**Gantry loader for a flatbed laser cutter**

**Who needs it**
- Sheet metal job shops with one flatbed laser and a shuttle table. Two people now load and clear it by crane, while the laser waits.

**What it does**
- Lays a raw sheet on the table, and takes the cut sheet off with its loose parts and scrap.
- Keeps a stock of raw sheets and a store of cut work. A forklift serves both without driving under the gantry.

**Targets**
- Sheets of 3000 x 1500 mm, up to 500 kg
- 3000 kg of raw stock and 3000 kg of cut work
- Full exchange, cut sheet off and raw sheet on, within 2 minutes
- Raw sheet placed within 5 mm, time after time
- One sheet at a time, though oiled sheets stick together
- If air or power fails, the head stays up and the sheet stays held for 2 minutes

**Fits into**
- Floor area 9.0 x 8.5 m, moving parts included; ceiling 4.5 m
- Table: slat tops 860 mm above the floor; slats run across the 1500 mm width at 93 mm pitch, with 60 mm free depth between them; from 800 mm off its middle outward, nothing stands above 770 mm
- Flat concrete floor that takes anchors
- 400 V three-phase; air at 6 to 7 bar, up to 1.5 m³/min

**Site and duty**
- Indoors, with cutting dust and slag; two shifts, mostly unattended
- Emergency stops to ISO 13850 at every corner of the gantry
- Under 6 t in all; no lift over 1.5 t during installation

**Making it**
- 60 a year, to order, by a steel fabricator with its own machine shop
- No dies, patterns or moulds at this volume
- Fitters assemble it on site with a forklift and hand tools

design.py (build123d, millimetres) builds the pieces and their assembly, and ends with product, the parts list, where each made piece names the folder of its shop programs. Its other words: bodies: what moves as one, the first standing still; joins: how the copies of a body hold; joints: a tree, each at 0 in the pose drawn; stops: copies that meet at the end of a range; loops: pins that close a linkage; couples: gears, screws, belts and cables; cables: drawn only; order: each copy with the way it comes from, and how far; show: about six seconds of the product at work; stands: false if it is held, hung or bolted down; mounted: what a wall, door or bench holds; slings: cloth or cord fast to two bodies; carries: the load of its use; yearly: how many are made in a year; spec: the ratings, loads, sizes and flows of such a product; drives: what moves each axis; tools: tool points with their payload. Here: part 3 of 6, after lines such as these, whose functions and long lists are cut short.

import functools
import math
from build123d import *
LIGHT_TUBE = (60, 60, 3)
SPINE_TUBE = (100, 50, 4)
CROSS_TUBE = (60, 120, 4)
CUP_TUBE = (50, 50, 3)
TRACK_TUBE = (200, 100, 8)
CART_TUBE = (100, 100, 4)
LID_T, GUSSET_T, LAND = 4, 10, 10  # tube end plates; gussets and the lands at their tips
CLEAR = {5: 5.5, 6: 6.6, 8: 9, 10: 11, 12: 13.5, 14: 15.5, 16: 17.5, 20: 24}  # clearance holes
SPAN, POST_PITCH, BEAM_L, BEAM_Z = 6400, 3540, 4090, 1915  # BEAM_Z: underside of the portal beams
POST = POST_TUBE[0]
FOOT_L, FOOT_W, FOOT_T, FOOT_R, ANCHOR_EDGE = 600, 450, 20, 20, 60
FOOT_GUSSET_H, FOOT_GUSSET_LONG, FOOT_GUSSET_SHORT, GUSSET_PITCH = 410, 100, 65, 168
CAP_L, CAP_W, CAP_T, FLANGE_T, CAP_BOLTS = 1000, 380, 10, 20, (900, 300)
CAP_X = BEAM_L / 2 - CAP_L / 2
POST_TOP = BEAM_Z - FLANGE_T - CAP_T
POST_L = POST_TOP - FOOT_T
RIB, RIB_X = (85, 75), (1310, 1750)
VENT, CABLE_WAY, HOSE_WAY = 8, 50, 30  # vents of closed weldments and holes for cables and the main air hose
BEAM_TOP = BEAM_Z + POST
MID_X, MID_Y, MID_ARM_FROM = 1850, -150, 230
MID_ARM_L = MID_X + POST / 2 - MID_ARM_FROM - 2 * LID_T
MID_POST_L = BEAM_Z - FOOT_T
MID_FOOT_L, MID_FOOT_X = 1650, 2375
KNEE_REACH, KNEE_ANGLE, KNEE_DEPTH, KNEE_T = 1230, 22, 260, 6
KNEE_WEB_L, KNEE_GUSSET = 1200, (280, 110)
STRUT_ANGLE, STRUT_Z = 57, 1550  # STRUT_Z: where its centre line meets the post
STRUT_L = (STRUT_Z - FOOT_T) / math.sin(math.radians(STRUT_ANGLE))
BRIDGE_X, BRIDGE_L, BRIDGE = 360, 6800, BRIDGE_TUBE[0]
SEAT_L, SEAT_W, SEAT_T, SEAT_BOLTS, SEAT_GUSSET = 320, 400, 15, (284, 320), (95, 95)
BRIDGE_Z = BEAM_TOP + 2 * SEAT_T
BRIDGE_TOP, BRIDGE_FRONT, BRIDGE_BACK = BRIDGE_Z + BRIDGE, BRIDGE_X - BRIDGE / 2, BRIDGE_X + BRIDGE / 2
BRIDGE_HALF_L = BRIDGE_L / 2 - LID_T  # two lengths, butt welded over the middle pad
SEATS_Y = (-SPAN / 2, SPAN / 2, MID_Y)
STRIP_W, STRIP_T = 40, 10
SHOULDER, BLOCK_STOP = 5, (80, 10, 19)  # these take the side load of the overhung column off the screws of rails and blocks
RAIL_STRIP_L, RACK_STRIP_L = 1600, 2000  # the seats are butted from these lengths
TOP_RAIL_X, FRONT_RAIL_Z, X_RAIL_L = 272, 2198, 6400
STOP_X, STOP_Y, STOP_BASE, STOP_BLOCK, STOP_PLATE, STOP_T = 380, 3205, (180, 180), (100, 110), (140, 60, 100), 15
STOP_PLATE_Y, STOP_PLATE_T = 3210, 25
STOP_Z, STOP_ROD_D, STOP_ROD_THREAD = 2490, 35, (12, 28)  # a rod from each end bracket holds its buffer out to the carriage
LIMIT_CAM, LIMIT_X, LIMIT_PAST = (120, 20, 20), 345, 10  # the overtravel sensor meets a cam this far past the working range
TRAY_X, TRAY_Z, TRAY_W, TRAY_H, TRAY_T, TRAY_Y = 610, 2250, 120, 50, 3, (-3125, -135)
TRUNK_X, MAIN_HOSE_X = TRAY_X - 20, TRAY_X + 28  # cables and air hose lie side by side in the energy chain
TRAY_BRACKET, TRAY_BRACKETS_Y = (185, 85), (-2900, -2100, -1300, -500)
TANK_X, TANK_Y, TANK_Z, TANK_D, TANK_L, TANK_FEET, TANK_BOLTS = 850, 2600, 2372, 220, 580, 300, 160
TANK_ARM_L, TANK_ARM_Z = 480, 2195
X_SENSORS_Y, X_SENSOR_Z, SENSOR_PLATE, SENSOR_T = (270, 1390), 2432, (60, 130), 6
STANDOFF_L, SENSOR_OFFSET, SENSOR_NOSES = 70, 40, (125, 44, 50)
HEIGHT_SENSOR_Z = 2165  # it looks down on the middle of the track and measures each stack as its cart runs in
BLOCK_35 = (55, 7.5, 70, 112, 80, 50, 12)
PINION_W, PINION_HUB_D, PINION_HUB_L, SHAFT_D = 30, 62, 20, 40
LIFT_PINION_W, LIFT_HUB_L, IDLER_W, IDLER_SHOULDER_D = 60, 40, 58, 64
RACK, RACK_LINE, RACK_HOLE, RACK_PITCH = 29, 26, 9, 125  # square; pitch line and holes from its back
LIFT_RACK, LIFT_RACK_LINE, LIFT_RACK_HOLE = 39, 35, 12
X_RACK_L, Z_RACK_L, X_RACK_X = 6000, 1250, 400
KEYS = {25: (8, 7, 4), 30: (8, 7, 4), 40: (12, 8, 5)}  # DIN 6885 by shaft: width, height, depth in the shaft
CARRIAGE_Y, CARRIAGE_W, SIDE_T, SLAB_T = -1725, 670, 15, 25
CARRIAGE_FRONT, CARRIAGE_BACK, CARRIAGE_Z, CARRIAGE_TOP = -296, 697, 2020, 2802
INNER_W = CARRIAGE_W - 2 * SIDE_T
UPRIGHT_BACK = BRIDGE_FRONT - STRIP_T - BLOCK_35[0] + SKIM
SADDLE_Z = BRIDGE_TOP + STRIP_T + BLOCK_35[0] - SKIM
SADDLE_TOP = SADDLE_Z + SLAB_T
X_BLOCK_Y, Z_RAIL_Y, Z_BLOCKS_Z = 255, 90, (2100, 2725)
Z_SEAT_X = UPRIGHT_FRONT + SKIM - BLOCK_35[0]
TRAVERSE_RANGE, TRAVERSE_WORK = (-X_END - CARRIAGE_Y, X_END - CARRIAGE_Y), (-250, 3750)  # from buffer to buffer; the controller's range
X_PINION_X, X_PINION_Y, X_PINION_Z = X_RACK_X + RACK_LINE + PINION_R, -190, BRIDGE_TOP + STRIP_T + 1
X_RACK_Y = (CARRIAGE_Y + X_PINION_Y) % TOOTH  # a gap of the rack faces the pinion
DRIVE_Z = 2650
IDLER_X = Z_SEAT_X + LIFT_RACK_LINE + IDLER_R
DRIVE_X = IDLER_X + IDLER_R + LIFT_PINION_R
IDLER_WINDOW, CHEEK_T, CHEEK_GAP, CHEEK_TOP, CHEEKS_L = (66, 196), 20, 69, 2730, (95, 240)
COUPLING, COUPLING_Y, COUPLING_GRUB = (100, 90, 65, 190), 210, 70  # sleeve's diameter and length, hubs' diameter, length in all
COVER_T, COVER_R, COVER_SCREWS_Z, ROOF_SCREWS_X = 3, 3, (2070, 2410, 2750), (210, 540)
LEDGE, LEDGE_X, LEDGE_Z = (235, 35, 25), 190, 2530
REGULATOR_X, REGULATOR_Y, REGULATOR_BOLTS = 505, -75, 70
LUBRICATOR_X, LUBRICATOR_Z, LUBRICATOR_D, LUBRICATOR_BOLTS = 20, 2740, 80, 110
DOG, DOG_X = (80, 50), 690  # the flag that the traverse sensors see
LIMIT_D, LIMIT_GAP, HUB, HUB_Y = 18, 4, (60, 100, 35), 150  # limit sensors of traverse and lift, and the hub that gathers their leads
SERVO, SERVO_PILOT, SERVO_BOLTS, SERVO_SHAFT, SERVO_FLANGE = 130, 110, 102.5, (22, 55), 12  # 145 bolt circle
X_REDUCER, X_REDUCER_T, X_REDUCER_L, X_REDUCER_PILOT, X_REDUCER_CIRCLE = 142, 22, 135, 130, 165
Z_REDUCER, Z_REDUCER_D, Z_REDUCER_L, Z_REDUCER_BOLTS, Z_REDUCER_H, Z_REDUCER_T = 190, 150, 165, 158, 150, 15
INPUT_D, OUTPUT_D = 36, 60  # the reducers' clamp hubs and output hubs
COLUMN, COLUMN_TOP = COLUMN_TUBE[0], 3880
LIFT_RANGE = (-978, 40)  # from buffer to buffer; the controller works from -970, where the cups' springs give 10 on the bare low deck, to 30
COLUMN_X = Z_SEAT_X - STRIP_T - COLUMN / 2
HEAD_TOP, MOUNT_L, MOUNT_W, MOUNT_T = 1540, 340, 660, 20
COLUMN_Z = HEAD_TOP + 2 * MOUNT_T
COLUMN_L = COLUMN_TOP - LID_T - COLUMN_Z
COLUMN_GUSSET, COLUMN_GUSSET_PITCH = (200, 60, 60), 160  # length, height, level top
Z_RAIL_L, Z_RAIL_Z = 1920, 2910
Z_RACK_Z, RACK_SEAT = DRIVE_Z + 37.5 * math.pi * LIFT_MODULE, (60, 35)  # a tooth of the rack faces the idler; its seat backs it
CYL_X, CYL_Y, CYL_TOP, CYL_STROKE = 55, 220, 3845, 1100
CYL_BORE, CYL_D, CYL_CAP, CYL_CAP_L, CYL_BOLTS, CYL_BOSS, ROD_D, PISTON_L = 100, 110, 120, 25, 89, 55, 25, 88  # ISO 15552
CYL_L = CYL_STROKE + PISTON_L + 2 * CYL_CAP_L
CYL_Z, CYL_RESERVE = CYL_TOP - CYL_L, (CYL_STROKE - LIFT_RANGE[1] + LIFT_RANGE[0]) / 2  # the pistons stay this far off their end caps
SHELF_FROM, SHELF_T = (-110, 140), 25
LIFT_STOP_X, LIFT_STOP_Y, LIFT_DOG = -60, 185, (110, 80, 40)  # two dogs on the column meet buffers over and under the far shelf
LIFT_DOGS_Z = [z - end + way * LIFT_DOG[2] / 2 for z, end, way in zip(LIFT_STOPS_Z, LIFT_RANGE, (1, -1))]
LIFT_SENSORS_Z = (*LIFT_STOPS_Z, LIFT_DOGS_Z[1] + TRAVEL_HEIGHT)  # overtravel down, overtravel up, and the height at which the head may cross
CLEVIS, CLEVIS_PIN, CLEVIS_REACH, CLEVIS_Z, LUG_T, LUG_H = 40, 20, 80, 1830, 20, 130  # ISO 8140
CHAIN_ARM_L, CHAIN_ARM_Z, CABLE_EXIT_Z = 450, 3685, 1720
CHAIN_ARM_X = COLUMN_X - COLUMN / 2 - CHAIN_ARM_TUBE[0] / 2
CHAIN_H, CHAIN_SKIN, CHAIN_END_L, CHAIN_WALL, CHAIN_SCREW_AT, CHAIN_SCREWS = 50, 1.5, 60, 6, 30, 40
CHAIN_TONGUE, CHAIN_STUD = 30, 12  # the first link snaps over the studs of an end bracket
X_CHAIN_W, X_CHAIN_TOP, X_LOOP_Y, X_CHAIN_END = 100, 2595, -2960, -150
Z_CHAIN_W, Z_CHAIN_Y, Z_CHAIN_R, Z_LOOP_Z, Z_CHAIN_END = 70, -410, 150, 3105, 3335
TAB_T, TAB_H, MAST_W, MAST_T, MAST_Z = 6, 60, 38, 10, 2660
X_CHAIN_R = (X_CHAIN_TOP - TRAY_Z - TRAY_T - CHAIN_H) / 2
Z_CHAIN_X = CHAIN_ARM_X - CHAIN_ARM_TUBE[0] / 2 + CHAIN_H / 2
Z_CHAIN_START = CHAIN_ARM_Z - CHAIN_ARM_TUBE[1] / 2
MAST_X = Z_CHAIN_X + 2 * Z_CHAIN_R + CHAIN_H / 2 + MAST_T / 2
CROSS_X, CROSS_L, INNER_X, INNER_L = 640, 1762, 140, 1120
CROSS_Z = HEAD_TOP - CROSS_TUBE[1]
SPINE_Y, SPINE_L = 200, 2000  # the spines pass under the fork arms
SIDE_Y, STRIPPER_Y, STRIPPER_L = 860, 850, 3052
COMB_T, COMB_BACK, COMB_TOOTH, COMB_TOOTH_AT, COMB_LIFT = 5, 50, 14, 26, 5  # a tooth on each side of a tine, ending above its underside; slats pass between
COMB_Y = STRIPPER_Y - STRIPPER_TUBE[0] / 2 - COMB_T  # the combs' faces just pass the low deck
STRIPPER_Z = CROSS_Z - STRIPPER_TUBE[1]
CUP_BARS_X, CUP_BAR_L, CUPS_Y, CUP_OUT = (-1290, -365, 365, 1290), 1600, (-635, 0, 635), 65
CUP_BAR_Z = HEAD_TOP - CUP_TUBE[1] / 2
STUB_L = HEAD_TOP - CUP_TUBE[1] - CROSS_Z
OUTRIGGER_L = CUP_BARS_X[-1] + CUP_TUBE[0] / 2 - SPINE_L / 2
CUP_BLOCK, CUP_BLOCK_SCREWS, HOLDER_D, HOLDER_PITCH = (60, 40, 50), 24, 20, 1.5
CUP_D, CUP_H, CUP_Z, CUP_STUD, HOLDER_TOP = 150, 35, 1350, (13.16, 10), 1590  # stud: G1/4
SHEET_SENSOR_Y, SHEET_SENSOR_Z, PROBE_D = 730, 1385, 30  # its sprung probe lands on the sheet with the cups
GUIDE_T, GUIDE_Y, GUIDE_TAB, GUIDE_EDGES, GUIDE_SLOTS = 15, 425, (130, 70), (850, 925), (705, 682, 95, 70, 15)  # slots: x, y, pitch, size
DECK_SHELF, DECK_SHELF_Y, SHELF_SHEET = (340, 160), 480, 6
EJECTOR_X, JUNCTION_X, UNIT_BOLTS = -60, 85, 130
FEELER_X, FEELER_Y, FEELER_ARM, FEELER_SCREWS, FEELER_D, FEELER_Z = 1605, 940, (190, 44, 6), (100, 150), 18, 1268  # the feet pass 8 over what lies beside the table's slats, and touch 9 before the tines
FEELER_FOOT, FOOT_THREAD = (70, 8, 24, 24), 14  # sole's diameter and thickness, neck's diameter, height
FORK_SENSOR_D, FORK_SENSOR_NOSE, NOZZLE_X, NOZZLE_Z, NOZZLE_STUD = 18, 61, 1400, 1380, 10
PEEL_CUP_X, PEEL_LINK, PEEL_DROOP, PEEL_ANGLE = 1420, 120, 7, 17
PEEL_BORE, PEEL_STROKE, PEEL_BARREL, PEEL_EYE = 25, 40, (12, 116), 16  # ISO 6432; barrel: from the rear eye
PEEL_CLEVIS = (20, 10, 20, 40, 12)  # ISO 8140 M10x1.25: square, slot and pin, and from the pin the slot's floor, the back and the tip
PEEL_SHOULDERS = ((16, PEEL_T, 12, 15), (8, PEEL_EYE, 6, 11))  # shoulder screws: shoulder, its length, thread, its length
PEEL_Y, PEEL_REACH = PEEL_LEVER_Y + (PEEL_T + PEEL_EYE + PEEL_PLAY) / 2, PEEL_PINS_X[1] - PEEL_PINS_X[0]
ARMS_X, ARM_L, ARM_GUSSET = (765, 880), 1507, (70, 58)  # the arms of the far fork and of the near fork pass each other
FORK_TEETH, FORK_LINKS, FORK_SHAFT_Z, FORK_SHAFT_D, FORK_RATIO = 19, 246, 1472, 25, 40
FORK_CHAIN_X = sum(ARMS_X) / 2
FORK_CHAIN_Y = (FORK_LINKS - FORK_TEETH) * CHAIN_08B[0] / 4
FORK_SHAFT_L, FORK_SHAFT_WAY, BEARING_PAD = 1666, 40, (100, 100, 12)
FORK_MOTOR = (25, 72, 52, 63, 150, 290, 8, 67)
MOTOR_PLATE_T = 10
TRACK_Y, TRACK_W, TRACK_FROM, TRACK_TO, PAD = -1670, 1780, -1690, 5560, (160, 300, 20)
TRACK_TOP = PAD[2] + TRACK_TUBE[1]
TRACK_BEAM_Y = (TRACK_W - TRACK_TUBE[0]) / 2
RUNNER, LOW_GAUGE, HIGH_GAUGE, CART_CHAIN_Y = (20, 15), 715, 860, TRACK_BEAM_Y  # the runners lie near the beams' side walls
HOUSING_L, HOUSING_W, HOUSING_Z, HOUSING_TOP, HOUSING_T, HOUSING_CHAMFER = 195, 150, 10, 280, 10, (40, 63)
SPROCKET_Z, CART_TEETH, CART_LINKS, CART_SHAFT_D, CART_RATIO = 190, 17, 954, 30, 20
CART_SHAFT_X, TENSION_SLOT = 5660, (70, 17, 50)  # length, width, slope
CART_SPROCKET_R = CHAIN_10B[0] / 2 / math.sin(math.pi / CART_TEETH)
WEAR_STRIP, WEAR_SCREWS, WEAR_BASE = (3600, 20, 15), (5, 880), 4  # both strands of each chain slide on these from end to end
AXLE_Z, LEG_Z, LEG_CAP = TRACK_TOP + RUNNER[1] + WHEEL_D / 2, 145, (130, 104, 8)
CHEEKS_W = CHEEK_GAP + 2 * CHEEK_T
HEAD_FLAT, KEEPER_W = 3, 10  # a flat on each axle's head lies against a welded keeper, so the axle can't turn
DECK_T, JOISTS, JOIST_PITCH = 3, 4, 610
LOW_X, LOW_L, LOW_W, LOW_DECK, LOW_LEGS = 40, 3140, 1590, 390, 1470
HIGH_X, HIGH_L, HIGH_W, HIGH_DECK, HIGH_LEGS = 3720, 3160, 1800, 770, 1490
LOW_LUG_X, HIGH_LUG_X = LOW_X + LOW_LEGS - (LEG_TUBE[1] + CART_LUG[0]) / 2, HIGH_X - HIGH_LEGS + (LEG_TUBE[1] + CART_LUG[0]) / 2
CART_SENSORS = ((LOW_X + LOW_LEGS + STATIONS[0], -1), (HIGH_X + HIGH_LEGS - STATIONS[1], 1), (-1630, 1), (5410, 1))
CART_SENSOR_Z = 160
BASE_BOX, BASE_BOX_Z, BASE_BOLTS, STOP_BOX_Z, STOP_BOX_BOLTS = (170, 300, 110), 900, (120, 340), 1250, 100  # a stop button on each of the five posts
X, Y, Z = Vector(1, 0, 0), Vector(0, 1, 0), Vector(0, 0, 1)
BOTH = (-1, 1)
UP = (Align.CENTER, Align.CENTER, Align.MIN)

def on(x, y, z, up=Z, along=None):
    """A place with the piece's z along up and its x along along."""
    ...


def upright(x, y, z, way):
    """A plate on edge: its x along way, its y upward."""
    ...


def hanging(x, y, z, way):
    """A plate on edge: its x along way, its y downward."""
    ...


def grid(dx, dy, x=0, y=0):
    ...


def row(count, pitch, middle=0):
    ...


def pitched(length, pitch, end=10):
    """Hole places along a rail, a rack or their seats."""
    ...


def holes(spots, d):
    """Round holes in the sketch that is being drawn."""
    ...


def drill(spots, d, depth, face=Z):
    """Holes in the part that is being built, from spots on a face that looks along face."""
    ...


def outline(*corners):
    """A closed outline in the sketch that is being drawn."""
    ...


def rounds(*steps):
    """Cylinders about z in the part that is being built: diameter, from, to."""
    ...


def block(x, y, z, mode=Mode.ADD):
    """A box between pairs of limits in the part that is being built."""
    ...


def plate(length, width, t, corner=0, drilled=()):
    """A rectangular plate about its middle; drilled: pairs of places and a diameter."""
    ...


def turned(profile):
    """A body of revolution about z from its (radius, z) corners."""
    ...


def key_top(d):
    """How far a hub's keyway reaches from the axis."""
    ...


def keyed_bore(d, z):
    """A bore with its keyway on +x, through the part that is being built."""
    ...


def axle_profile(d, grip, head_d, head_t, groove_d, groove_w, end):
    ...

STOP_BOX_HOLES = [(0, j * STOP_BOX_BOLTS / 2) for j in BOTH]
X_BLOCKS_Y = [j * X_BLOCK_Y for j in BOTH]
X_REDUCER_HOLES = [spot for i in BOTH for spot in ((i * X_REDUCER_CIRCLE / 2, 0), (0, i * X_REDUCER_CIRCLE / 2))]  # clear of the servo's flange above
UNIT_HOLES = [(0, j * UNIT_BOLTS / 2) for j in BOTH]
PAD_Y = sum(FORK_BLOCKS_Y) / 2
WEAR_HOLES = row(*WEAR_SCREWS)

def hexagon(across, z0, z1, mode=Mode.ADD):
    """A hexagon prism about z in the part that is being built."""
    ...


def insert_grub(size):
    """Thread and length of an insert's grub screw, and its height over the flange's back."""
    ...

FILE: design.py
def make_roller_chain(chain, radius, centres):
    """A closed loop about its middle, the links drawn as one band"""
    pitch, _, width, height, t = chain
    with BuildPart() as loop:
        with BuildSketch():
            SlotCenterToCenter(centres, 2 * radius + height)
            SlotCenterToCenter(centres, 2 * radius - height, mode=Mode.SUBTRACT)
        extrude(amount=width / 2, both=True)
        with BuildSketch():
            SlotCenterToCenter(centres, 2 * radius + 0.44 * pitch + 0.1)
        extrude(amount=t / 2 + 0.2, both=True, mode=Mode.SUBTRACT)
    return loop.part


def make_attachment(chain, link):
    """What stands out of the chain of an outer link with a bent tab; x along the chain, from its middle at the pins' height."""
    platform, t, hole, out, length, reach, _ = link
    side = chain[2] / 2 - t - 1
    with BuildPart() as tab:
        with BuildSketch(Plane.YZ):
            outline((side, chain[3] / 2 + 0.1), (side + t, chain[3] / 2 + 0.1), (side + t, platform - t), (reach, platform - t), (reach, platform), (side, platform))
        extrude(amount=length / 2, both=True)
        drill([(x, out, platform) for x in row(2, chain[0])], hole, t)
    return tab.part


def make_wear_strip():
    """The plastic guide floats in its steel rail, so it is free to swell; the two are drawn as one"""
    height = WEAR_STRIP[2]
    with BuildPart() as wear:
        Box(*WEAR_STRIP, align=UP)
        drill([(x, 0, height) for x in WEAR_HOLES], CLEAR[5], height)
        drill([(x, 0, height) for x in WEAR_HOLES], 10, height - WEAR_BASE)
    return wear.part


def make_energy_chain(width, radius, legs):
    """A closed energy chain: its bend about the origin, its legs toward +x; the links are drawn as one skin"""
    with BuildPart() as chain:
        for wall, mode in ((0, Mode.ADD), (CHAIN_SKIN, Mode.SUBTRACT)):
            half = CHAIN_H / 2 - wall
            with BuildSketch():
                Circle(radius + half)
                Circle(radius - half, mode=Mode.SUBTRACT)
                Rectangle(2 * radius, 4 * radius, align=(Align.MIN, Align.CENTER), mode=Mode.SUBTRACT)
                for side, length in zip((1, -1), legs):
                    with Locations(((length - CHAIN_END_L) / 2, side * radius)):
                        Rectangle(length - CHAIN_END_L, 2 * half)
            extrude(amount=width / 2 - wall, both=True, mode=mode)
        drill([(length - CHAIN_END_L - CHAIN_TONGUE / 2, side * radius, width / 2) for side, length in zip((1, -1), legs)], CHAIN_STUD + 0.2, width)
    return chain.part


def make_chain_end(width):
    """An end bracket: its mouth at the origin, the chain toward -x, its screws from +y."""
    with BuildPart() as end:
        for wall, back, mode in ((0, 0, Mode.ADD), (CHAIN_SKIN + 0.1, CHAIN_TONGUE, Mode.ADD), (CHAIN_WALL, CHAIN_TONGUE, Mode.SUBTRACT)):
            if mode == Mode.SUBTRACT:
                with Locations((-CHAIN_END_L - CHAIN_TONGUE / 2, 0, 0)):
                    Cylinder(CHAIN_STUD / 2, width - 2 * CHAIN_SKIN + 1.2)
            block((-CHAIN_END_L - back, 0), (wall - CHAIN_H / 2, CHAIN_H / 2 - wall), (wall - width / 2, width / 2 - wall), mode)
        drill([(-CHAIN_SCREW_AT, CHAIN_H / 2, k * CHAIN_SCREWS / 2) for k in BOTH], 6, CHAIN_WALL, Y)
    return end.part


def make_servo_case(length):
    """Its flange on z = 0, its body toward +z, its plugs toward +x."""
    with BuildPart() as case:
        with BuildSketch():
            RectangleRounded(SERVO, SERVO, 8)
            holes(grid(SERVO_BOLTS, SERVO_BOLTS), CLEAR[8])
        extrude(amount=SERVO_FLANGE)
        with BuildSketch(Plane.XY.offset(SERVO_FLANGE)):
            RegularPolygon(SERVO / 2 - 3, 8, major_radius=False, rotation=22.5)
        extrude(amount=length - SERVO_FLANGE - 30)
        rounds((SERVO_PILOT, -5, 0), (95, length - 30, length))  # pilot; encoder cap
        with Locations(*[on(SERVO / 2 - 4, 0, length - z, X) for z in (50, 90)]):  # encoder and power plugs
            Cylinder(14, 30, align=UP)
        drill([(0, 0, -5)], SERVO_SHAFT[0] + 0.1, 30, -Z)
        drill([(0, 0, 25)], 70.1, length - 70, -Z)
    return case.part


def make_servo_rotor(length):
    with BuildPart() as rotor:
        rounds((SERVO_SHAFT[0], -SERVO_SHAFT[1], 26), (70, 25.05, length - 45.05))
        block((0, 13.5), (-3, 3), (5 - SERVO_SHAFT[1], -12))  # key
    return rotor.part


def motor_seat(top, deep):
    """Pilot, threads and the room of the clamp hub in a reducer that is being built; its servo stands at z = top."""
    drill([(0, 0, top)], SERVO_PILOT, 6)
    drill([(x, y, top) for x, y in grid(SERVO_BOLTS, SERVO_BOLTS)], 8, 16)
    drill([(0, 0, top)], INPUT_D + 0.1, deep)
    drill([(0, 0, top - 29.95)], INPUT_D + 8.1, 10.1)


def make_reducer_input(deep, sun=0):
    with BuildPart() as hub:
        rounds((INPUT_D, -deep, -10), (INPUT_D + 8, -40, -30))
        drill([(0, 0, -10)], SERVO_SHAFT[0], SERVO_SHAFT[1] - 8)
        block((0, 13.8), (-3, 3), (3 - SERVO_SHAFT[1], -10), Mode.SUBTRACT)
        if sun:
            rounds((SUN_D, -deep - sun, -deep))
    return hub.part


SUN_D, SUN_L = 20, 30  # the sun gear's stub in the planet carrier, drawn without teeth
X_OUTPUT_TOP, X_KEY = 60, (X_PINION_Z + 26 - SADDLE_TOP, 45)  # top of the planet carrier; place and length of the key
X_INPUT_L, Z_INPUT_L = X_REDUCER_L - X_OUTPUT_TOP - 1, Z_REDUCER_H - OUTPUT_D / 2 - 1
Z_INPUT_AT = Z_REDUCER_T + (Z_REDUCER_L - Z_REDUCER_T) / 2 + 5


def make_traverse_reducer():
    with BuildPart() as case:
        with BuildSketch():
            RectangleRounded(X_REDUCER, X_REDUCER, 8, rotation=45)
            holes(X_REDUCER_HOLES, CLEAR[10])
        extrude(amount=X_REDUCER_T)
        with BuildSketch(Plane.XY.offset(X_REDUCER_L - 30)):
            RectangleRounded(SERVO, SERVO, 8)
        extrude(amount=30)
        rounds((X_REDUCER_PILOT, -10, 0), (126, 0, X_REDUCER_L))
        drill([(0, 0, -10)], SHAFT_D + 0.1, 20, -Z)
        drill([(0, 0, 9.95)], 90.1, X_OUTPUT_TOP - 9.9, -Z)
        motor_seat(X_REDUCER_L, X_INPUT_L + 1)
    return case.part


def make_traverse_output():
    with BuildPart() as output:
        rounds((SHAFT_D, X_PINION_Z - SADDLE_TOP, 10), (90, 10, X_OUTPUT_TOP))
        drill([(0, 0, X_OUTPUT_TOP)], SUN_D + 0.2, SUN_L)
        with BuildSketch(Plane((SHAFT_D / 2 - KEYS[SHAFT_D][2], 0, X_KEY[0]), x_dir=Z, z_dir=X)):
            SlotOverall(X_KEY[1], KEYS[SHAFT_D][0])
        extrude(amount=10, mode=Mode.SUBTRACT)
    return output.part


def make_lift_reducer():
    """Its input is the z axis, its hollow output lies along y, its flange looks toward -y."""
    with BuildPart() as case:
        with BuildSketch(Plane.XZ.offset(Z_INPUT_AT)):
            RectangleRounded(Z_REDUCER, Z_REDUCER, 12)
            holes(grid(Z_REDUCER_BOLTS, Z_REDUCER_BOLTS), CLEAR[12])
        extrude(amount=-Z_REDUCER_T)
        with Locations(on(0, -Z_INPUT_AT, 0, Y)):
            Cylinder(Z_REDUCER_D / 2, Z_REDUCER_L, align=UP)
        rounds((116, 0, Z_REDUCER_H - 30))
        with BuildSketch(Plane.XY.offset(Z_REDUCER_H - 30)):
            RectangleRounded(SERVO, SERVO, 8)
        extrude(amount=30)
        drill([(0, -Z_INPUT_AT, 0)], OUTPUT_D + 0.1, Z_REDUCER_L, -Y)
        drill([(0, 29.95, 0)], OUTPUT_D + 30.1, 20.1, -Y)
        motor_seat(Z_REDUCER_H, Z_REDUCER_H)
    return case.part


def hollow_output(bore, outside, z, wheel):
    with BuildPart() as hub:
        rounds((outside, *z), wheel)
        keyed_bore(bore, z)
    return hub.part


def make_lift_output():
    return hollow_output(SHAFT_D, OUTPUT_D, (2 - Z_INPUT_AT, Z_REDUCER_L - Z_INPUT_AT), (OUTPUT_D + 30, 30, 50))


def make_gearmotor(size):
    """Its hollow shaft is the z axis; the motor lies toward +x, above the shaft (+y)."""
    bore, half, wide, centres, d, length, bolt, bolts = size
    with BuildPart() as case:
        with BuildSketch():
            with Locations((0, 0.2 * centres)):
                RectangleRounded(2 * half, 2 * half + 0.4 * centres, 14)
        extrude(amount=wide, both=True)
        with Locations(on(half, centres, 0, X)):
            for across, z0, z1 in ((0.6 * d, 0, 25), (d + 10, 25, 37), (0.9 * d, 37, 0.7 * length), (d, 0.7 * length, length)):  # neck, flange, stator, cowl over brake and fan
                with Locations((0, 0, z0)):
                    Cylinder(across / 2, z1 - z0, align=UP)
        block((half + 60, half + 150), (centres, centres + d / 2 + 30), (-42, 42))  # terminal box
        drill([(0, 0, wide)], bore + 20.1, 2 * wide)
        drill([(0, 0, 15.05)], 1.3 * half + 0.1, 30.1)
        for side in BOTH:
            drill([(x, y, side * wide) for x, y in grid(bolts, bolts)], bolt, 18, Z * side)
    return case.part


def make_gearmotor_output(size):
    return hollow_output(size[0], size[0] + 20, (-size[2], size[2]), (1.3 * size[1], -15, 15))


PISTON_Z = CYL_CAP_L + CYL_RESERVE - LIFT_RANGE[0]
ROD_END = CLEVIS_Z + CLEVIS_REACH - CYL_Z


def make_cylinder_barrel():
    with BuildPart() as barrel:
        for z in (0, CYL_L - CYL_CAP_L):
            with BuildSketch(Plane.XY.offset(z)):
                RectangleRounded(CYL_CAP, CYL_CAP, 12)
            extrude(amount=CYL_CAP_L)
        rounds((CYL_D, 0, CYL_L), (CYL_BOSS, -SHELF_T, 0))
        drill([(0, 0, CYL_CAP_L)], CYL_BORE + 0.1, CYL_L - 2 * CYL_CAP_L, -Z)
        drill([(0, 0, CYL_CAP_L)], ROD_D + 0.1, CYL_CAP_L + SHELF_T)
        drill([(x, y, 0) for x, y in grid(CYL_BOLTS, CYL_BOLTS)], 10, 18, -Z)
    return barrel.part


def make_cylinder_rod():
    with BuildPart() as rod:
        rounds((CLEVIS_PIN, ROD_END - 30, ROD_END), (ROD_D, ROD_END, PISTON_Z), (CYL_BORE, PISTON_Z, PISTON_Z + PISTON_L))
    return rod.part


def make_rod_clevis():
    with BuildPart() as clevis:
        block((-CLEVIS / 2, CLEVIS / 2), (-CLEVIS / 2, CLEVIS / 2), (-25, CLEVIS_REACH - 25))
        rounds((34, 0, CLEVIS_REACH))
        block((-LUG_T / 2 - 0.3, LUG_T / 2 + 0.3), (-CLEVIS, CLEVIS), (-25, 40), Mode.SUBTRACT)
        drill([(CLEVIS / 2, 0, 0)], CLEVIS_PIN + 0.05, CLEVIS, X)
        drill([(0, 0, CLEVIS_REACH)], CLEVIS_PIN, 34)
    return clevis.part


CLEVIS_AXLE, PEEL_AXLE = (CLEVIS_PIN, CLEVIS, 28, 4, 19, 1.3, 5), (PEEL_CLEVIS[1], PEEL_CLEVIS[0], 15, 3, 9.6, 1.1, 4)


def make_clevis_pin(size):
    return turned(axle_profile(*size))


PLUG_L, SENSOR_BACK = 28, SENSOR_T + 12
# nose and threaded length of the limit sensors: the traverse's looks down from the saddle, the lift's look in from the far side plate
X_LIMIT = (SADDLE_Z - BRIDGE_TOP - LIMIT_CAM[2] - LIMIT_GAP, SLAB_T + 12)
Z_LIMIT = ((INNER_W - COLUMN) / 2 - LIFT_DOG[0] - LIMIT_GAP, SIDE_T + 12)


def make_buffer(size):
    d, height, stud, length = size
    with BuildPart() as buffer:
        rounds((d, 0, height), (stud, -length, 0))
        fillet(buffer.edges().sort_by(Axis.Z)[-1], 3)
    return buffer.part


TANK_PORTS, TANK_PORT_Z = 120, TANK_Z - TANK_D / 2 - 15


def make_air_receiver():
    """Its axis along y, its feet on z = 0."""
    height = TANK_Z - TANK_ARM_Z - LIGHT_TUBE[1] / 2
    with BuildPart() as tank:
        with Locations(on(0, 0, height, Y)):
            Cylinder(TANK_D / 2, TANK_L)
        fillet(tank.edges().filter_by(GeomType.CIRCLE), 0.33 * TANK_D)
        with Locations(*[(0, j * TANK_PORTS / 2, TANK_PORT_Z - TANK_ARM_Z - LIGHT_TUBE[1] / 2) for j in BOTH]):
            Cylinder(12, 30, align=UP)  # inlet and outlet
        for j in BOTH:
            y = j * TANK_FEET / 2
            block((-100, 100), (y - 25, y + 25), (0, 10))
            block((-60, 60), (y - 4, y + 4), (0, height - TANK_D / 2 + 20))
        drill([(x, y, 10) for x, y in grid(TANK_BOLTS, TANK_FEET)], 8, 10)
    return tank.part


def make_proximity_sensor(d, nose, back):
    """A threaded barrel with its collar and plug; it looks along +z."""
    with BuildPart() as sensor:
        rounds((d, -back, nose), (14, -back - PLUG_L, 0))
        hexagon(d + 6, 0, 6)
    return sensor.part


def make_lubricator():
    """Its bracket on z = 0, its reservoir along y."""
    with BuildPart() as lubricator:
        add(plate(LUBRICATOR_BOLTS + 20, 40, 4, 5, [([(i * LUBRICATOR_BOLTS / 2, 0) for i in BOTH], CLEAR[6])]).moved(Pos(0, 0, 2)))
        with Locations(on(0, 30, LUBRICATOR_D / 2 + 2, Y)):
            Cylinder(LUBRICATOR_D / 2, 170)
    return lubricator.part


def make_air_nozzle():
    with BuildPart() as nozzle:
        rounds((8, -NOZZLE_STUD, 0), (18, 0, 16))
        block((-20, 20), (-4, 4), (10, 28))  # flat jet
    return nozzle.part


def make_peel_cylinder():
    """Its rear eye at the origin, about x; its rod points to +z."""
    start, end = PEEL_BARREL
    with BuildPart() as barrel:
        rounds((30, start, start + 17), (27, start, end), (30, end - 17, end), (22, end, end + 20))
        block((-PEEL_EYE / 2, PEEL_EYE / 2), (-10, 10), (-10, start))
        drill([(PEEL_EYE / 2, 0, 0)], PEEL_SHOULDERS[1][0], PEEL_EYE, X)
        drill([(0, 0, start + 17)], PEEL_BORE + 0.1, end - start - 34, -Z)
        drill([(0, 0, end + 20)], 10.1, 37)
    return barrel.part


def make_peel_rod():
    """Drawn right out, with its clevis."""
    (start, end), (side, slot, floor, back, tip) = PEEL_BARREL, PEEL_CLEVIS
    with BuildPart() as rod:
        rounds((PEEL_BORE, start + 17 + PEEL_STROKE, end - 17), (10, end - 17, PEEL_REACH - back))
        block((-side / 2, side / 2), (-side / 2, side / 2), (PEEL_REACH - back, PEEL_REACH + tip))
        block((-slot / 2 - 0.15, slot / 2 + 0.15), (-side, side), (PEEL_REACH - floor, PEEL_REACH + tip), Mode.SUBTRACT)  # B12
        drill([(side / 2, 0, PEEL_REACH)], slot + 0.02, side, X)
    return rod.part


REGULATOR_PORT = (20.955, 14)  # G1/2


def make_regulator():
    with BuildPart() as regulator:
        block((-30, 30), (-REGULATOR_BOLTS / 2 - 10, REGULATOR_BOLTS / 2 + 10), (0, 4))
        rounds((30, 0, 18), (16, 0, 50), (52, 50, 130), (36, 130, 185), (22, 185, 210))
        block((-26, 26), (-26, 26), (125, 165))
        drill([(0, j * REGULATOR_BOLTS / 2, 4) for j in BOTH], CLEAR[6], 4)
        drill([(0, -26, 145)], 10, 9, -Y)
        drill([(0, 0, 0)], *REGULATOR_PORT, -Z)
    return regulator.part


def make_grommet(wall, way=CABLE_WAY):
    """Lines a cable way; z = 0 is the wall's outer face."""
    r = way / 2
    return turned([(r - 1.5, 2), (r + 3, 2), (r + 3, 0), (r, 0), (r, -wall), (r + 0.6, -wall), (r - 0.5, -wall - 2), (r - 1.5, -wall - 2)])


def make_pressure_gauge():
    with BuildPart() as gauge:
        rounds((10, -8, 0), (16, 0, 10), (50, 10, 32))
    return gauge.part


def make_cup_holder():
    """z = 0 is its lower end, where the cup screws in; its swivel and sprung stem are drawn out and in one with its sleeve"""
    top, seat = HOLDER_TOP - CUP_Z - CUP_H, CUP_BAR_Z - CUP_BLOCK[2] / 2 - CUP_Z - CUP_H
    with BuildPart() as holder:
        rounds((24, 0, 18), (22, 18, seat - 10), (HOLDER_D, seat, top - 28), (14, top - 28, top))
        hexagon(30, seat - 10, seat)
        drill([(0, 0, 0)], CUP_STUD[0], CUP_STUD[1] + 2, -Z)
        drill([(0, 0, top)], 6, top)
    return holder.part


def make_vacuum_cup():
    r = CUP_D / 2
    return turned([(r - 4, 0), (r, 0), (r, 2), (r - 20, 18), (r - 24, 26), (16, 28), (16, CUP_H), (CUP_STUD[0] / 2, CUP_H), (CUP_STUD[0] / 2, CUP_H + CUP_STUD[1]), (3, CUP_H + CUP_STUD[1]), (3, 12), (r - 24, 12)])


def make_sheet_sensor():
    seat = CUP_BAR_Z - CUP_BLOCK[2] / 2 - SHEET_SENSOR_Z
    with BuildPart() as sensor:
        add(turned([(0, 0), (45, 0), (45, 45), (30, 80), (0, 80)]))
        rounds((PROBE_D, CUP_Z - SHEET_SENSOR_Z, 0), (28, 80, seat), (HOLDER_D, seat, seat + 68), (12, seat + 68, seat + 85))
    return sensor.part


def make_feeler_switch():
    """z = 0 is the top of its arm; its sprung plunger is drawn out and in one with the switch"""
    tip = FEELER_Z + FEELER_FOOT[3] - CROSS_Z - FEELER_ARM[2]
    with BuildPart() as feeler:
        rounds((8, tip - 10, tip), (14, tip, -90), (FEELER_D, -90, 0), (26, 8, 24))
        hexagon(27, 0, 8)
    return feeler.part


def boxed_unit(size, spots):
    """A box on a foot plate that reaches its screws."""
    reach = max(abs(y) for _, y in spots) + 10
    with BuildPart() as unit:
        with BuildSketch():
            RectangleRounded(size[0], 2 * reach, 5)
            holes(spots, CLEAR[6])
        extrude(amount=4)
        with BuildSketch():
            RectangleRounded(size[0], size[1], 6)
        extrude(amount=size[2])
    return unit.part


EJECTOR, JUNCTION, STOP_BOX = (70, 100, 165), (120, 105, 80), (72, 72, 60)


def make_ejector_manifold():
    with BuildPart() as manifold:
        add(boxed_unit(EJECTOR, UNIT_HOLES))
        with Locations(*[on(-EJECTOR[0] / 2, 0, z, -X) for z in row(4, 34, 95)]):  # one port for each row of cups
            Cylinder(9, 16, align=UP)
    return manifold.part


def make_junction_box():
    return boxed_unit(JUNCTION, UNIT_HOLES)


def make_sensor_hub():
    return boxed_unit(HUB, UNIT_HOLES)


def make_connector_box():
    with BuildPart() as box:
        add(boxed_unit(BASE_BOX, grid(*BASE_BOLTS)))
        with Locations(*[(x, y, BASE_BOX[2]) for x, y in grid(70, 130)]):  # sockets for the cabinet's cables
            Box(45, 95, 28, align=UP)
    return box.part


def make_stop_station():
    with BuildPart() as station:
        add(boxed_unit(STOP_BOX, STOP_BOX_HOLES))
        rounds((22, STOP_BOX[2], STOP_BOX[2] + 18), (40, STOP_BOX[2] + 18, STOP_BOX[2] + 32))
    return station.part


# ======== Where every copy stands

def car(x, y, z, *turn):
    """A place measured across from the carriage's middle."""
    return on(x, CARRIAGE_Y + y, z, *turn)


def spread(places, spots, z=0, up=Z):
    """Places for screws: the spots (x, y) in each of the places, at its height z."""
    return [place * on(x, y, z, up) for place in places for x, y in spots]


def along_rail(places, size, length):
    return spread(places, [(x, 0) for x in pitched(length, size[3])], size[1] - size[6])


def grubs(places, size):
    d, length, z = insert_grub(size)
    return [place * on(0, size[0] / 2 + length, z, Y) for place in places]


def on_keys(places, d, length, z):
    """Set screws that bear on the keys of these hubs."""
    return [place * on(key_top(d) - 0.3 + length, 0, z, X) for place in places]


def keyseats(place, d, keys):
    return [place * Pos(x, 0, d / 2 - KEYS[d][2]) for x, _ in keys]


def both_faces(places, z):
    return [place * on(0, 0, side * z, Z * side) for place in places for side in BOTH]


def spacers(places, width, size):
    """A spacer between the two bearings of each wheel, and one outside each."""
    return [spot for place in places for spot in [place * Pos(0, 0, -size[2] / 2), *both_faces([place], width / 2)]]


def shims(places, width, size, across):
    """A shim pack beyond each outer spacer, and one under the circlip."""
    return [spot for place in places for spot in [*both_faces([place], width / 2 + size[2]), place * Pos(0, 0, across / 2)]]


def clipped(places, size):
    return [place * Pos(0, 0, size[1] + 0.15) for place in places]


def kept(places, size):
    """A keeper beside the flat of each axle's head."""
    return [place * Pos(size[2] / 2 - HEAD_FLAT + 0.2 + KEEPER_W / 2, 0, -size[3] / 2) for place in places]


def chain_ends(place, radius, legs):
    return [place * on(length, side * radius, 0, Z * side) for side, length in zip((1, -1), legs)]


def slope(angle):
    """The direction that falls toward +x at this angle."""
    return Vector(math.cos(math.radians(angle)), 0, -math.sin(math.radians(angle)))


PAIRS = [(i, j) for i in BOTH for j in BOTH]
POSTS = [(i * POST_PITCH / 2, j * SPAN / 2, i) for i, j in PAIRS]
PORTALS_Y, GUSSET_AT, HALF = SEATS_Y[:2], GUSSET_PITCH / 2, POST / 2
BEAM_MID, BRIDGE_MID = BEAM_Z + HALF, BRIDGE_Z + BRIDGE / 2
KNEE_TIP = Vector(MID_X - HALF - KNEE_REACH, MID_Y, BEAM_Z)
KNEE_NORMAL = slope(KNEE_ANGLE).cross(Y)
HEAD, TRACK = Pos(COLUMN_X, CARRIAGE_Y, 0), Pos(0, TRACK_Y, 0)
FORKS = ((1, 0), (-1, 1))  # side and number: the far fork, then the near one
CUP_ROWS = list(zip(CUP_BARS_X, (-1, 1, -1, 1)))  # each bar and the side that its cups hang on
CUP_SPOTS = [(x, way, y) for x, way in CUP_ROWS for y in CUPS_Y[::-1]][:-1]  # the last cup is the peel cup
BLOCK_SPOTS = CUP_SPOTS + [(*CUP_ROWS[0], SHEET_SENSOR_Y)]
CUPS = [(x + way * CUP_OUT, y) for x, way, y in CUP_SPOTS] + [(PEEL_CUP_X, CUPS_Y[0])]
STUBS_X = (CUP_TUBE[0] / 2 - SPINE_L / 2, *CUP_BARS_X[1:3], SPINE_L / 2 - CUP_TUBE[0] / 2)
TRACK_ENDS = ((TRACK_FROM - HOUSING_T, -1), (TRACK_TO + HOUSING_T, 1))
HOUSING_Y = (TRACK_W - HOUSING_W) / 2

CHEEKS_Y = [j * (HOUSING_Y + k * (HOUSING_W - HOUSING_T) / 2) for j, k in PAIRS]
LOW_Z, HIGH_Z = (deck - DECK_T - CART_TUBE[1] / 2 for deck in (LOW_DECK, HIGH_DECK))
LOW_FEET = [(LOW_X + i * LOW_LEGS, j * LOW_GAUGE, j) for i, j in PAIRS]
HIGH_FEET = [(HIGH_X + i * HIGH_LEGS, j * HIGH_GAUGE, j) for i, j in PAIRS]
TIE_Z, BEAM_SIDE = TRACK_TOP - CART_TUBE[1] / 2, TRACK_TUBE[0] / 2
WHEELS = [TRACK * on(x, y, AXLE_Z, Y * -j) for x, y, j in LOW_FEET + HIGH_FEET]
# where the chains pull the carts: the low one by the upper strands, the high one by the lower
STRANDS = [TRACK * on(x, j * CART_CHAIN_Y, SPROCKET_Z + up * CART_SPROCKET_R, Z, X * -j * up) for x, up in ((LOW_LUG_X, 1), (HIGH_LUG_X, -1)) for j in BOTH]
UP_THE_SLOT, STANDOFF_DROP = -slope(TENSION_SLOT[2]), 2 * SENSOR_OFFSET - 2

AT = {
    # portals
    "Foot plate": [on(x, y, FOOT_T / 2) for x, y, i in POSTS],
    "Post": [on(x, y, FOOT_T + POST_L / 2, Y, Z) for x, y, i in POSTS],
    "Long gusset": [upright(x + s * HALF, y + t * GUSSET_AT, FOOT_T, X * s) for x, y, i in POSTS for s, t in PAIRS] + [upright(MID_X - HALF, MID_Y + t * GUSSET_AT, FOOT_T, -X) for t in BOTH],
    "Short gusset": [upright(x + t * GUSSET_AT, y + s * HALF, FOOT_T, Y * s) for x, y, i in POSTS + [(MID_X, MID_Y, 1)] for s, t in PAIRS],
    "Post cap": [on(i * CAP_X, y, POST_TOP + CAP_T / 2) for x, y, i in POSTS],
    "Cap brace": [hanging(x - i * HALF, y + t * GUSSET_AT, POST_TOP, X * -i) for x, y, i in POSTS for t in BOTH],
    "Outer gusset": [hanging(x + i * HALF, y, POST_TOP, X * i) for x, y, i in POSTS],
    "Portal beam": [on(0, y, BEAM_MID) for y in PORTALS_Y],
    "Beam lid": [on(i * (BEAM_L - LID_T) / 2, y, BEAM_MID, X) for y in PORTALS_Y for i in BOTH] + [on(x, MID_Y, BEAM_MID, X) for x in (MID_ARM_FROM + LID_T / 2, MID_X + HALF - LID_T / 2)],
    "Beam flange": [on(i * CAP_X, y, BEAM_Z - FLANGE_T / 2) for y in PORTALS_Y for i in BOTH],
    "Flange rib": [upright(i * x, y + s * HALF, BEAM_Z, Y * s) for y in PORTALS_Y for i, s in PAIRS for x in RIB_X],
    "Bridge seat": [on(BRIDGE_X, y, BEAM_TOP + SEAT_T / 2) for y in SEATS_Y],
    "Seat gusset": [hanging(BRIDGE_X, y + s * HALF, BEAM_TOP, Y * s) for y in SEATS_Y for s in BOTH],
    "Middle foot": [on(MID_FOOT_X, MID_Y, FOOT_T / 2)],
    "Middle post": [on(MID_X, MID_Y, FOOT_T + MID_POST_L / 2, Y, Z)],
    "Middle arm": [on(MID_ARM_FROM + LID_T + MID_ARM_L / 2, MID_Y, BEAM_MID)],
    "Knee plate": [hanging(MID_X - HALF, MID_Y + t * GUSSET_AT, BEAM_Z, -X) for t in BOTH],
    "Knee web": [on(*(KNEE_TIP + slope(KNEE_ANGLE) * (KNEE_WEB_L / 2 + 100) + KNEE_NORMAL * (KNEE_T + 4)), KNEE_NORMAL, slope(KNEE_ANGLE))],
    "Knee gusset": [hanging(MID_X - HALF, MID_Y, BEAM_Z, -X)],
    "Raking strut": [on(*(Vector(MID_X + HALF, MID_Y, STRUT_Z) + slope(STRUT_ANGLE) * STRUT_L / 2), -Y, slope(STRUT_ANGLE))],
    "Connector box": [on(MID_X, MID_Y + HALF, BASE_BOX_Z, Y)],
    "Stop button station": [on(x, y + HALF, STOP_BOX_Z, Y) for x, y, i in [(MID_X, MID_Y, 1)] + POSTS],
    # bridge
    "Bridge tube": [on(BRIDGE_X, j * BRIDGE_HALF_L / 2, BRIDGE_MID, Z, Y) for j in BOTH],
    "Bridge lid": [on(BRIDGE_X, j * (BRIDGE_L - LID_T) / 2, BRIDGE_MID, Y) for j in BOTH],
    "Bridge pad": [on(BRIDGE_X, y, BRIDGE_Z - SEAT_T / 2) for y in SEATS_Y],
    "Rail strip": [on(x, y, z, up, Y) for x, z, up in ((TOP_RAIL_X, BRIDGE_TOP, Z), (BRIDGE_FRONT, FRONT_RAIL_Z, -X)) for y in row(X_RAIL_L // RAIL_STRIP_L, RAIL_STRIP_L)],
    "Rack strip": [on(X_RACK_X + RACK_HOLE, y, BRIDGE_TOP, Z, Y) for y in row(X_RACK_L // RACK_STRIP_L, RACK_STRIP_L, X_RACK_Y)],
    "Stop base": [on(STOP_X, j * (STOP_Y + STOP_BASE[1] / 2), BRIDGE_TOP + STOP_T / 2) for j in BOTH],
    "Stop block": [on(STOP_X, j * (STOP_Y + STOP_BASE[1] / 2 + 10), BRIDGE_TOP + 1.5 * STOP_T) for j in BOTH],
    "Stop plate": [upright(STOP_X, j * (STOP_PLATE_Y + STOP_PLATE_T / 2), BRIDGE_TOP + STOP_T, X) for j in BOTH],
    "Stop rod": [on(STOP_X, j * STOP_PLATE_Y, STOP_Z, Y * -j) for j in BOTH],
    "Limit cam": [car(LIMIT_X, end + j * (LIMIT_PAST + LIMIT_CAM[0] / 2), BRIDGE_TOP + LIMIT_CAM[2] / 2, Z, Y) for j, end in zip(BOTH, TRAVERSE_WORK)],
    "Tray bracket": [hanging(BRIDGE_BACK, y, TRAY_Z, X) for y in TRAY_BRACKETS_Y],
    "Chain tray": [on(TRAY_X, sum(TRAY_Y) / 2, TRAY_Z)],
    "Tank arm": [on(BRIDGE_BACK + TANK_ARM_L / 2, TANK_Y + j * TANK_FEET / 2, TANK_ARM_Z) for j in BOTH],
    "Air receiver": [on(TANK_X, TANK_Y, TANK_ARM_Z + LIGHT_TUBE[1] / 2)],
    "Sensor standoff": [on(BRIDGE_BACK + STANDOFF_L / 2, y, X_SENSOR_Z - STANDOFF_DROP) for y in X_SENSORS_Y] + [on(BRIDGE_BACK + STANDOFF_L / 2, TRACK_Y, HEIGHT_SENSOR_Z + CUP_TUBE[1] / 2)]
    + [TRACK * on(x, TRACK_BEAM_Y + side * (BEAM_SIDE + STANDOFF_L / 2), CART_SENSOR_Z - STANDOFF_DROP, Z, Y) for x, side in CART_SENSORS],
    "Sensor plate": [upright(BRIDGE_BACK + STANDOFF_L + SENSOR_T / 2, y, X_SENSOR_Z - SENSOR_OFFSET, Y) for y in X_SENSORS_Y] + [on(BRIDGE_BACK + STANDOFF_L, TRACK_Y, HEIGHT_SENSOR_Z - SENSOR_T / 2, -Z, Y)]
    + [TRACK * upright(x, TRACK_BEAM_Y + side * (BEAM_SIDE + STANDOFF_L + SENSOR_T / 2), CART_SENSOR_Z - SENSOR_OFFSET, X * side) for x, side in CART_SENSORS],
    "Traverse rail": [on(TOP_RAIL_X, 0, BRIDGE_TOP + STRIP_T, Z, Y), on(BRIDGE_FRONT - STRIP_T, 0, FRONT_RAIL_Z, -X, Y)],
    "Traverse rack": [on(X_RACK_X, X_RACK_Y, BRIDGE_TOP + STRIP_T, Z, -Y)],
    "Traverse energy chain": [on(TRAY_X, X_LOOP_Y, X_CHAIN_TOP - CHAIN_H / 2 - X_CHAIN_R, X, Y)],
    # carriage
    "Traverse block": [car(TOP_RAIL_X, y, BRIDGE_TOP + STRIP_T, Z, Y) for y in X_BLOCKS_Y] + [car(BRIDGE_FRONT - STRIP_T, y, FRONT_RAIL_Z, -X, Y) for y in X_BLOCKS_Y],
    "Upright plate": [car(UPRIGHT_BACK, 0, CARRIAGE_Z, X, Y)],
    "Saddle plate": [car(0, 0, SADDLE_TOP)],
    "Block stop": [car(TOP_RAIL_X + BLOCK_35[2] / 2 + BLOCK_STOP[2], y, SADDLE_Z - BLOCK_STOP[1] / 2, -X, Y) for y in X_BLOCKS_Y],
    "Near side plate": [upright(0, CARRIAGE_Y - (CARRIAGE_W - SIDE_T) / 2, 0, X)],
    "Far side plate": [upright(0, CARRIAGE_Y + (CARRIAGE_W - SIDE_T) / 2, 0, X)],
    "Idler cheek": [upright(UPRIGHT_BACK, CARRIAGE_Y - (CHEEK_GAP + CHEEK_T) / 2, SADDLE_TOP, X)],
    "Bearing cheek": [upright(UPRIGHT_BACK, CARRIAGE_Y + (CHEEK_GAP + CHEEK_T) / 2, SADDLE_TOP, X)],
    "Cylinder shelf": [car(CYL_X, j * CYL_Y, CYL_Z - SHELF_T / 2, Z * j) for j in BOTH],
    "Side ledge": [car(LEDGE_X, -(CARRIAGE_W + LEDGE[1]) / 2, LEDGE_Z)],
    "Sensor flag": [upright(DOG_X + SENSOR_T / 2, CARRIAGE_Y, SADDLE_Z - DOG[1] / 2, Y)],
    "Chain mast": [upright(MAST_X, CARRIAGE_Y - CARRIAGE_W / 2, MAST_Z, Y)],
    "Front cover": [upright(CARRIAGE_FRONT - COVER_T / 2, CARRIAGE_Y, (CARRIAGE_TOP + CARRIAGE_Z) / 2, -Y)],
    "Carriage roof": [car(0, 0, 0)],
    "Chain angle": [car(TRAY_X - 10, -CARRIAGE_W / 2, X_CHAIN_TOP, Z, -X)],
    "Overtravel sensor": [car(LIMIT_X, 0, SADDLE_Z, -Z)],
    "Lift sensor": [car(LIFT_STOP_X, INNER_W / 2, z, -Y) for z in LIFT_SENSORS_Z],
    "Sensor hub": [car(TRUNK_X, HUB_Y, SADDLE_TOP)],
    "Lift buffer": [car(LIFT_STOP_X, LIFT_STOP_Y, CYL_Z), car(LIFT_STOP_X, LIFT_STOP_Y, CYL_Z - SHELF_T, -Z)],
    "Pinion": [car(X_PINION_X, X_PINION_Y, X_PINION_Z)],
    "Lift pinion": [car(DRIVE_X, LIFT_PINION_W / 2, DRIVE_Z, -Y, X)],
    "Traverse reducer": [car(X_PINION_X, X_PINION_Y, SADDLE_TOP)],
    "Traverse servo": [car(X_PINION_X, X_PINION_Y, SADDLE_TOP + X_REDUCER_L)],
    "Lift idler": [car(IDLER_X, 0, DRIVE_Z, Y, X)],
    "Idler axle": [car(IDLER_X, -CHEEKS_W / 2, DRIVE_Z, Y)],
    "Lift shaft": [car(DRIVE_X, 0, DRIVE_Z, X, Y)],
    "Reducer stub": [car(DRIVE_X, 0, DRIVE_Z, X, Y)],
    "Shaft coupling": [car(DRIVE_X, COUPLING_Y, DRIVE_Z, Y, X)],
    "Lift bearing unit": [car(DRIVE_X, -CARRIAGE_W / 2, DRIVE_Z, -Y, X), car(DRIVE_X, CHEEK_GAP / 2 + CHEEK_T, DRIVE_Z, Y, -X)],
    "Lift reducer": [car(DRIVE_X, CARRIAGE_W / 2 + Z_INPUT_AT, DRIVE_Z)],
    "Lift reducer output": [car(DRIVE_X, CARRIAGE_W / 2 + Z_INPUT_AT, DRIVE_Z, Y, X)],
    "Lift servo": [car(DRIVE_X, CARRIAGE_W / 2 + Z_INPUT_AT, DRIVE_Z + Z_REDUCER_H)],
    "Lift block": [car(Z_SEAT_X, j * Z_RAIL_Y, z, X, Z) for j in BOTH for z in Z_BLOCKS_Z],
    "Balance cylinder": [car(CYL_X, j * CYL_Y, CYL_Z) for j in BOTH],
    "Balance regulator": [car(REGULATOR_X, REGULATOR_Y, CARRIAGE_TOP + COVER_T)],
    "Lubricator": [car(LUBRICATOR_X, CARRIAGE_W / 2, LUBRICATOR_Z, Y, -X)],
    "Lift energy chain": [car(Z_CHAIN_X + Z_CHAIN_R, Z_CHAIN_Y, Z_LOOP_Z, Y, Z)],
    # column
    "Column tube": [HEAD * on(0, 0, COLUMN_Z + COLUMN_L / 2, -Y, Z)],
    "Column lid": [HEAD * on(0, 0, COLUMN_TOP - LID_T / 2)],
    "Column flange": [HEAD * on(0, 0, COLUMN_Z - MOUNT_T / 2)],
    "Column gusset": [HEAD * upright(i * COLUMN_GUSSET_PITCH / 2, j * COLUMN / 2, COLUMN_Z, Y * j) for i, j in PAIRS],
    "Column strip": [HEAD * on(COLUMN / 2, j * Z_RAIL_Y, Z_RAIL_Z, X, Z) for j in BOTH],
    "Rack seat": [HEAD * on(COLUMN / 2, 0, Z_RACK_Z, X, -Z)],
    "Lift dog": [car(LIFT_STOP_X, (COLUMN + LIFT_DOG[0]) / 2, z, Z, Y) for z in LIFT_DOGS_Z],
    "Balance lug": [upright(CYL_X, CARRIAGE_Y + j * COLUMN / 2, CLEVIS_Z, Y * j) for j in BOTH],
    "Chain arm": [car(CHAIN_ARM_X, -CHAIN_ARM_L / 2, CHAIN_ARM_Z, Z, Y)],
    "Chain arm lid": [car(CHAIN_ARM_X, y, CHAIN_ARM_Z, Y) for y in (LID_T / 2, -CHAIN_ARM_L - LID_T / 2)],
    "Chain tab": [upright(Z_CHAIN_X - (CHAIN_H + TAB_T) / 2, CARRIAGE_Y + Z_CHAIN_Y, Z_CHAIN_START, -Y)],
    "Lift rail": [car(Z_SEAT_X, j * Z_RAIL_Y, Z_RAIL_Z, X, Z) for j in BOTH],
    "Lift rack": [car(Z_SEAT_X, LIFT_RACK / 2, Z_RACK_Z, -Y, -Z)],
    "Rod clevis": [car(CYL_X, j * CYL_Y, CLEVIS_Z) for j in BOTH],
    "Clevis pin": [car(CYL_X - CLEVIS / 2, j * CYL_Y, CLEVIS_Z, X) for j in BOTH],
    # head
    "Head plate": [HEAD * on(0, 0, HEAD_TOP + MOUNT_T / 2)],
    "Spine": [HEAD * on(0, j * SPINE_Y, CROSS_Z - SPINE_TUBE[1] / 2) for j in BOTH],
    "Cross beam": [HEAD * on(i * CROSS_X, 0, (CROSS_Z + HEAD_TOP) / 2, Z, Y) for i in BOTH],
    "Cross beam lid": [HEAD * on(i * CROSS_X, j * (CROSS_L + LID_T) / 2, (CROSS_Z + HEAD_TOP) / 2, Y) for i, j in PAIRS],
    "Inner beam": [HEAD * on(i * INNER_X, 0, (CROSS_Z + HEAD_TOP) / 2, Z, Y) for i in BOTH],
    "Side beam": [HEAD * on(0, j * SIDE_Y, CUP_BAR_Z) for j in BOTH],
    "Side stub": [HEAD * on(0, j * SIDE_Y, CROSS_Z + STUB_L / 2, Y, Z) for j in BOTH],
    "Cup bar stub": [HEAD * on(x, j * SPINE_Y, CROSS_Z + STUB_L / 2, Y, Z) for x in STUBS_X for j in BOTH],
    "Outrigger": [HEAD * on(i * (STUBS_X[-1] + (OUTRIGGER_L - CUP_TUBE[0]) / 2), j * SPINE_Y, CUP_BAR_Z) for i, j in PAIRS],
    "Cup bar": [HEAD * on(x, 0, CUP_BAR_Z, Z * -way, Y) for x, way in CUP_ROWS],
    "Stripper bar": [HEAD * on(0, j * STRIPPER_Y, (STRIPPER_Z + CROSS_Z) / 2, Z, X * j) for j in BOTH],
    "Stripper lid": [HEAD * on(i * (STRIPPER_L + LID_T) / 2, j * STRIPPER_Y, (STRIPPER_Z + CROSS_Z) / 2, X) for j, i in PAIRS],
    "Stripper comb": [HEAD * upright(0, j * (COMB_Y + COMB_T / 2), STRIPPER_Z, X) for j in BOTH],
    "Far guide plate": [HEAD * on(0, 0, HEAD_TOP + GUIDE_T / 2, Z * i, X * i) for i in BOTH],
    "Near guide plate": [HEAD * on(0, 0, HEAD_TOP + GUIDE_T / 2, Z * -i, X * i) for i in BOTH],
    "Block pad": [HEAD * on(i * ARMS_X[k], j * PAD_Y, HEAD_TOP, -Z, Y) for j, k in FORKS for i in BOTH],
    "Valve shelf": [HEAD * on(0, DECK_SHELF_Y, HEAD_TOP + SHELF_SHEET / 2)],
    "Ejector manifold": [HEAD * on(EJECTOR_X, DECK_SHELF_Y, HEAD_TOP + SHELF_SHEET)],
    "Junction box": [HEAD * on(JUNCTION_X, DECK_SHELF_Y, HEAD_TOP + SHELF_SHEET)],
    "Fork motor plate": [HEAD * upright(FORK_MOTOR[2] + MOTOR_PLATE_T / 2, -FORK_CHAIN_Y, FORK_SHAFT_Z, Y)],
    "Fork gearmotor": [HEAD * on(0, -FORK_CHAIN_Y, FORK_SHAFT_Z, X, Y)],
    "Fork shaft": [HEAD * on(0, -FORK_CHAIN_Y, FORK_SHAFT_Z, Y, X)],
    "Bearing pad": [HEAD * on(i * (CROSS_X + (CROSS_TUBE[0] + BEARING_PAD[2]) / 2), -FORK_CHAIN_Y, FORK_SHAFT_Z, X * i) for i in BOTH],
    "Fork bearing unit": [HEAD * on(i * (CROSS_X + CROSS_TUBE[0] / 2 + BEARING_PAD[2]), -FORK_CHAIN_Y, FORK_SHAFT_Z, X * i, Z * -i) for i in BOTH],
    "Fork sprocket": [HEAD * on(i * FORK_CHAIN_X, -FORK_CHAIN_Y, FORK_SHAFT_Z, X * -i, Y) for i in BOTH],
    "Fork idler sprocket": [HEAD * on(i * FORK_CHAIN_X, FORK_CHAIN_Y, FORK_SHAFT_Z, X * i) for i in BOTH],
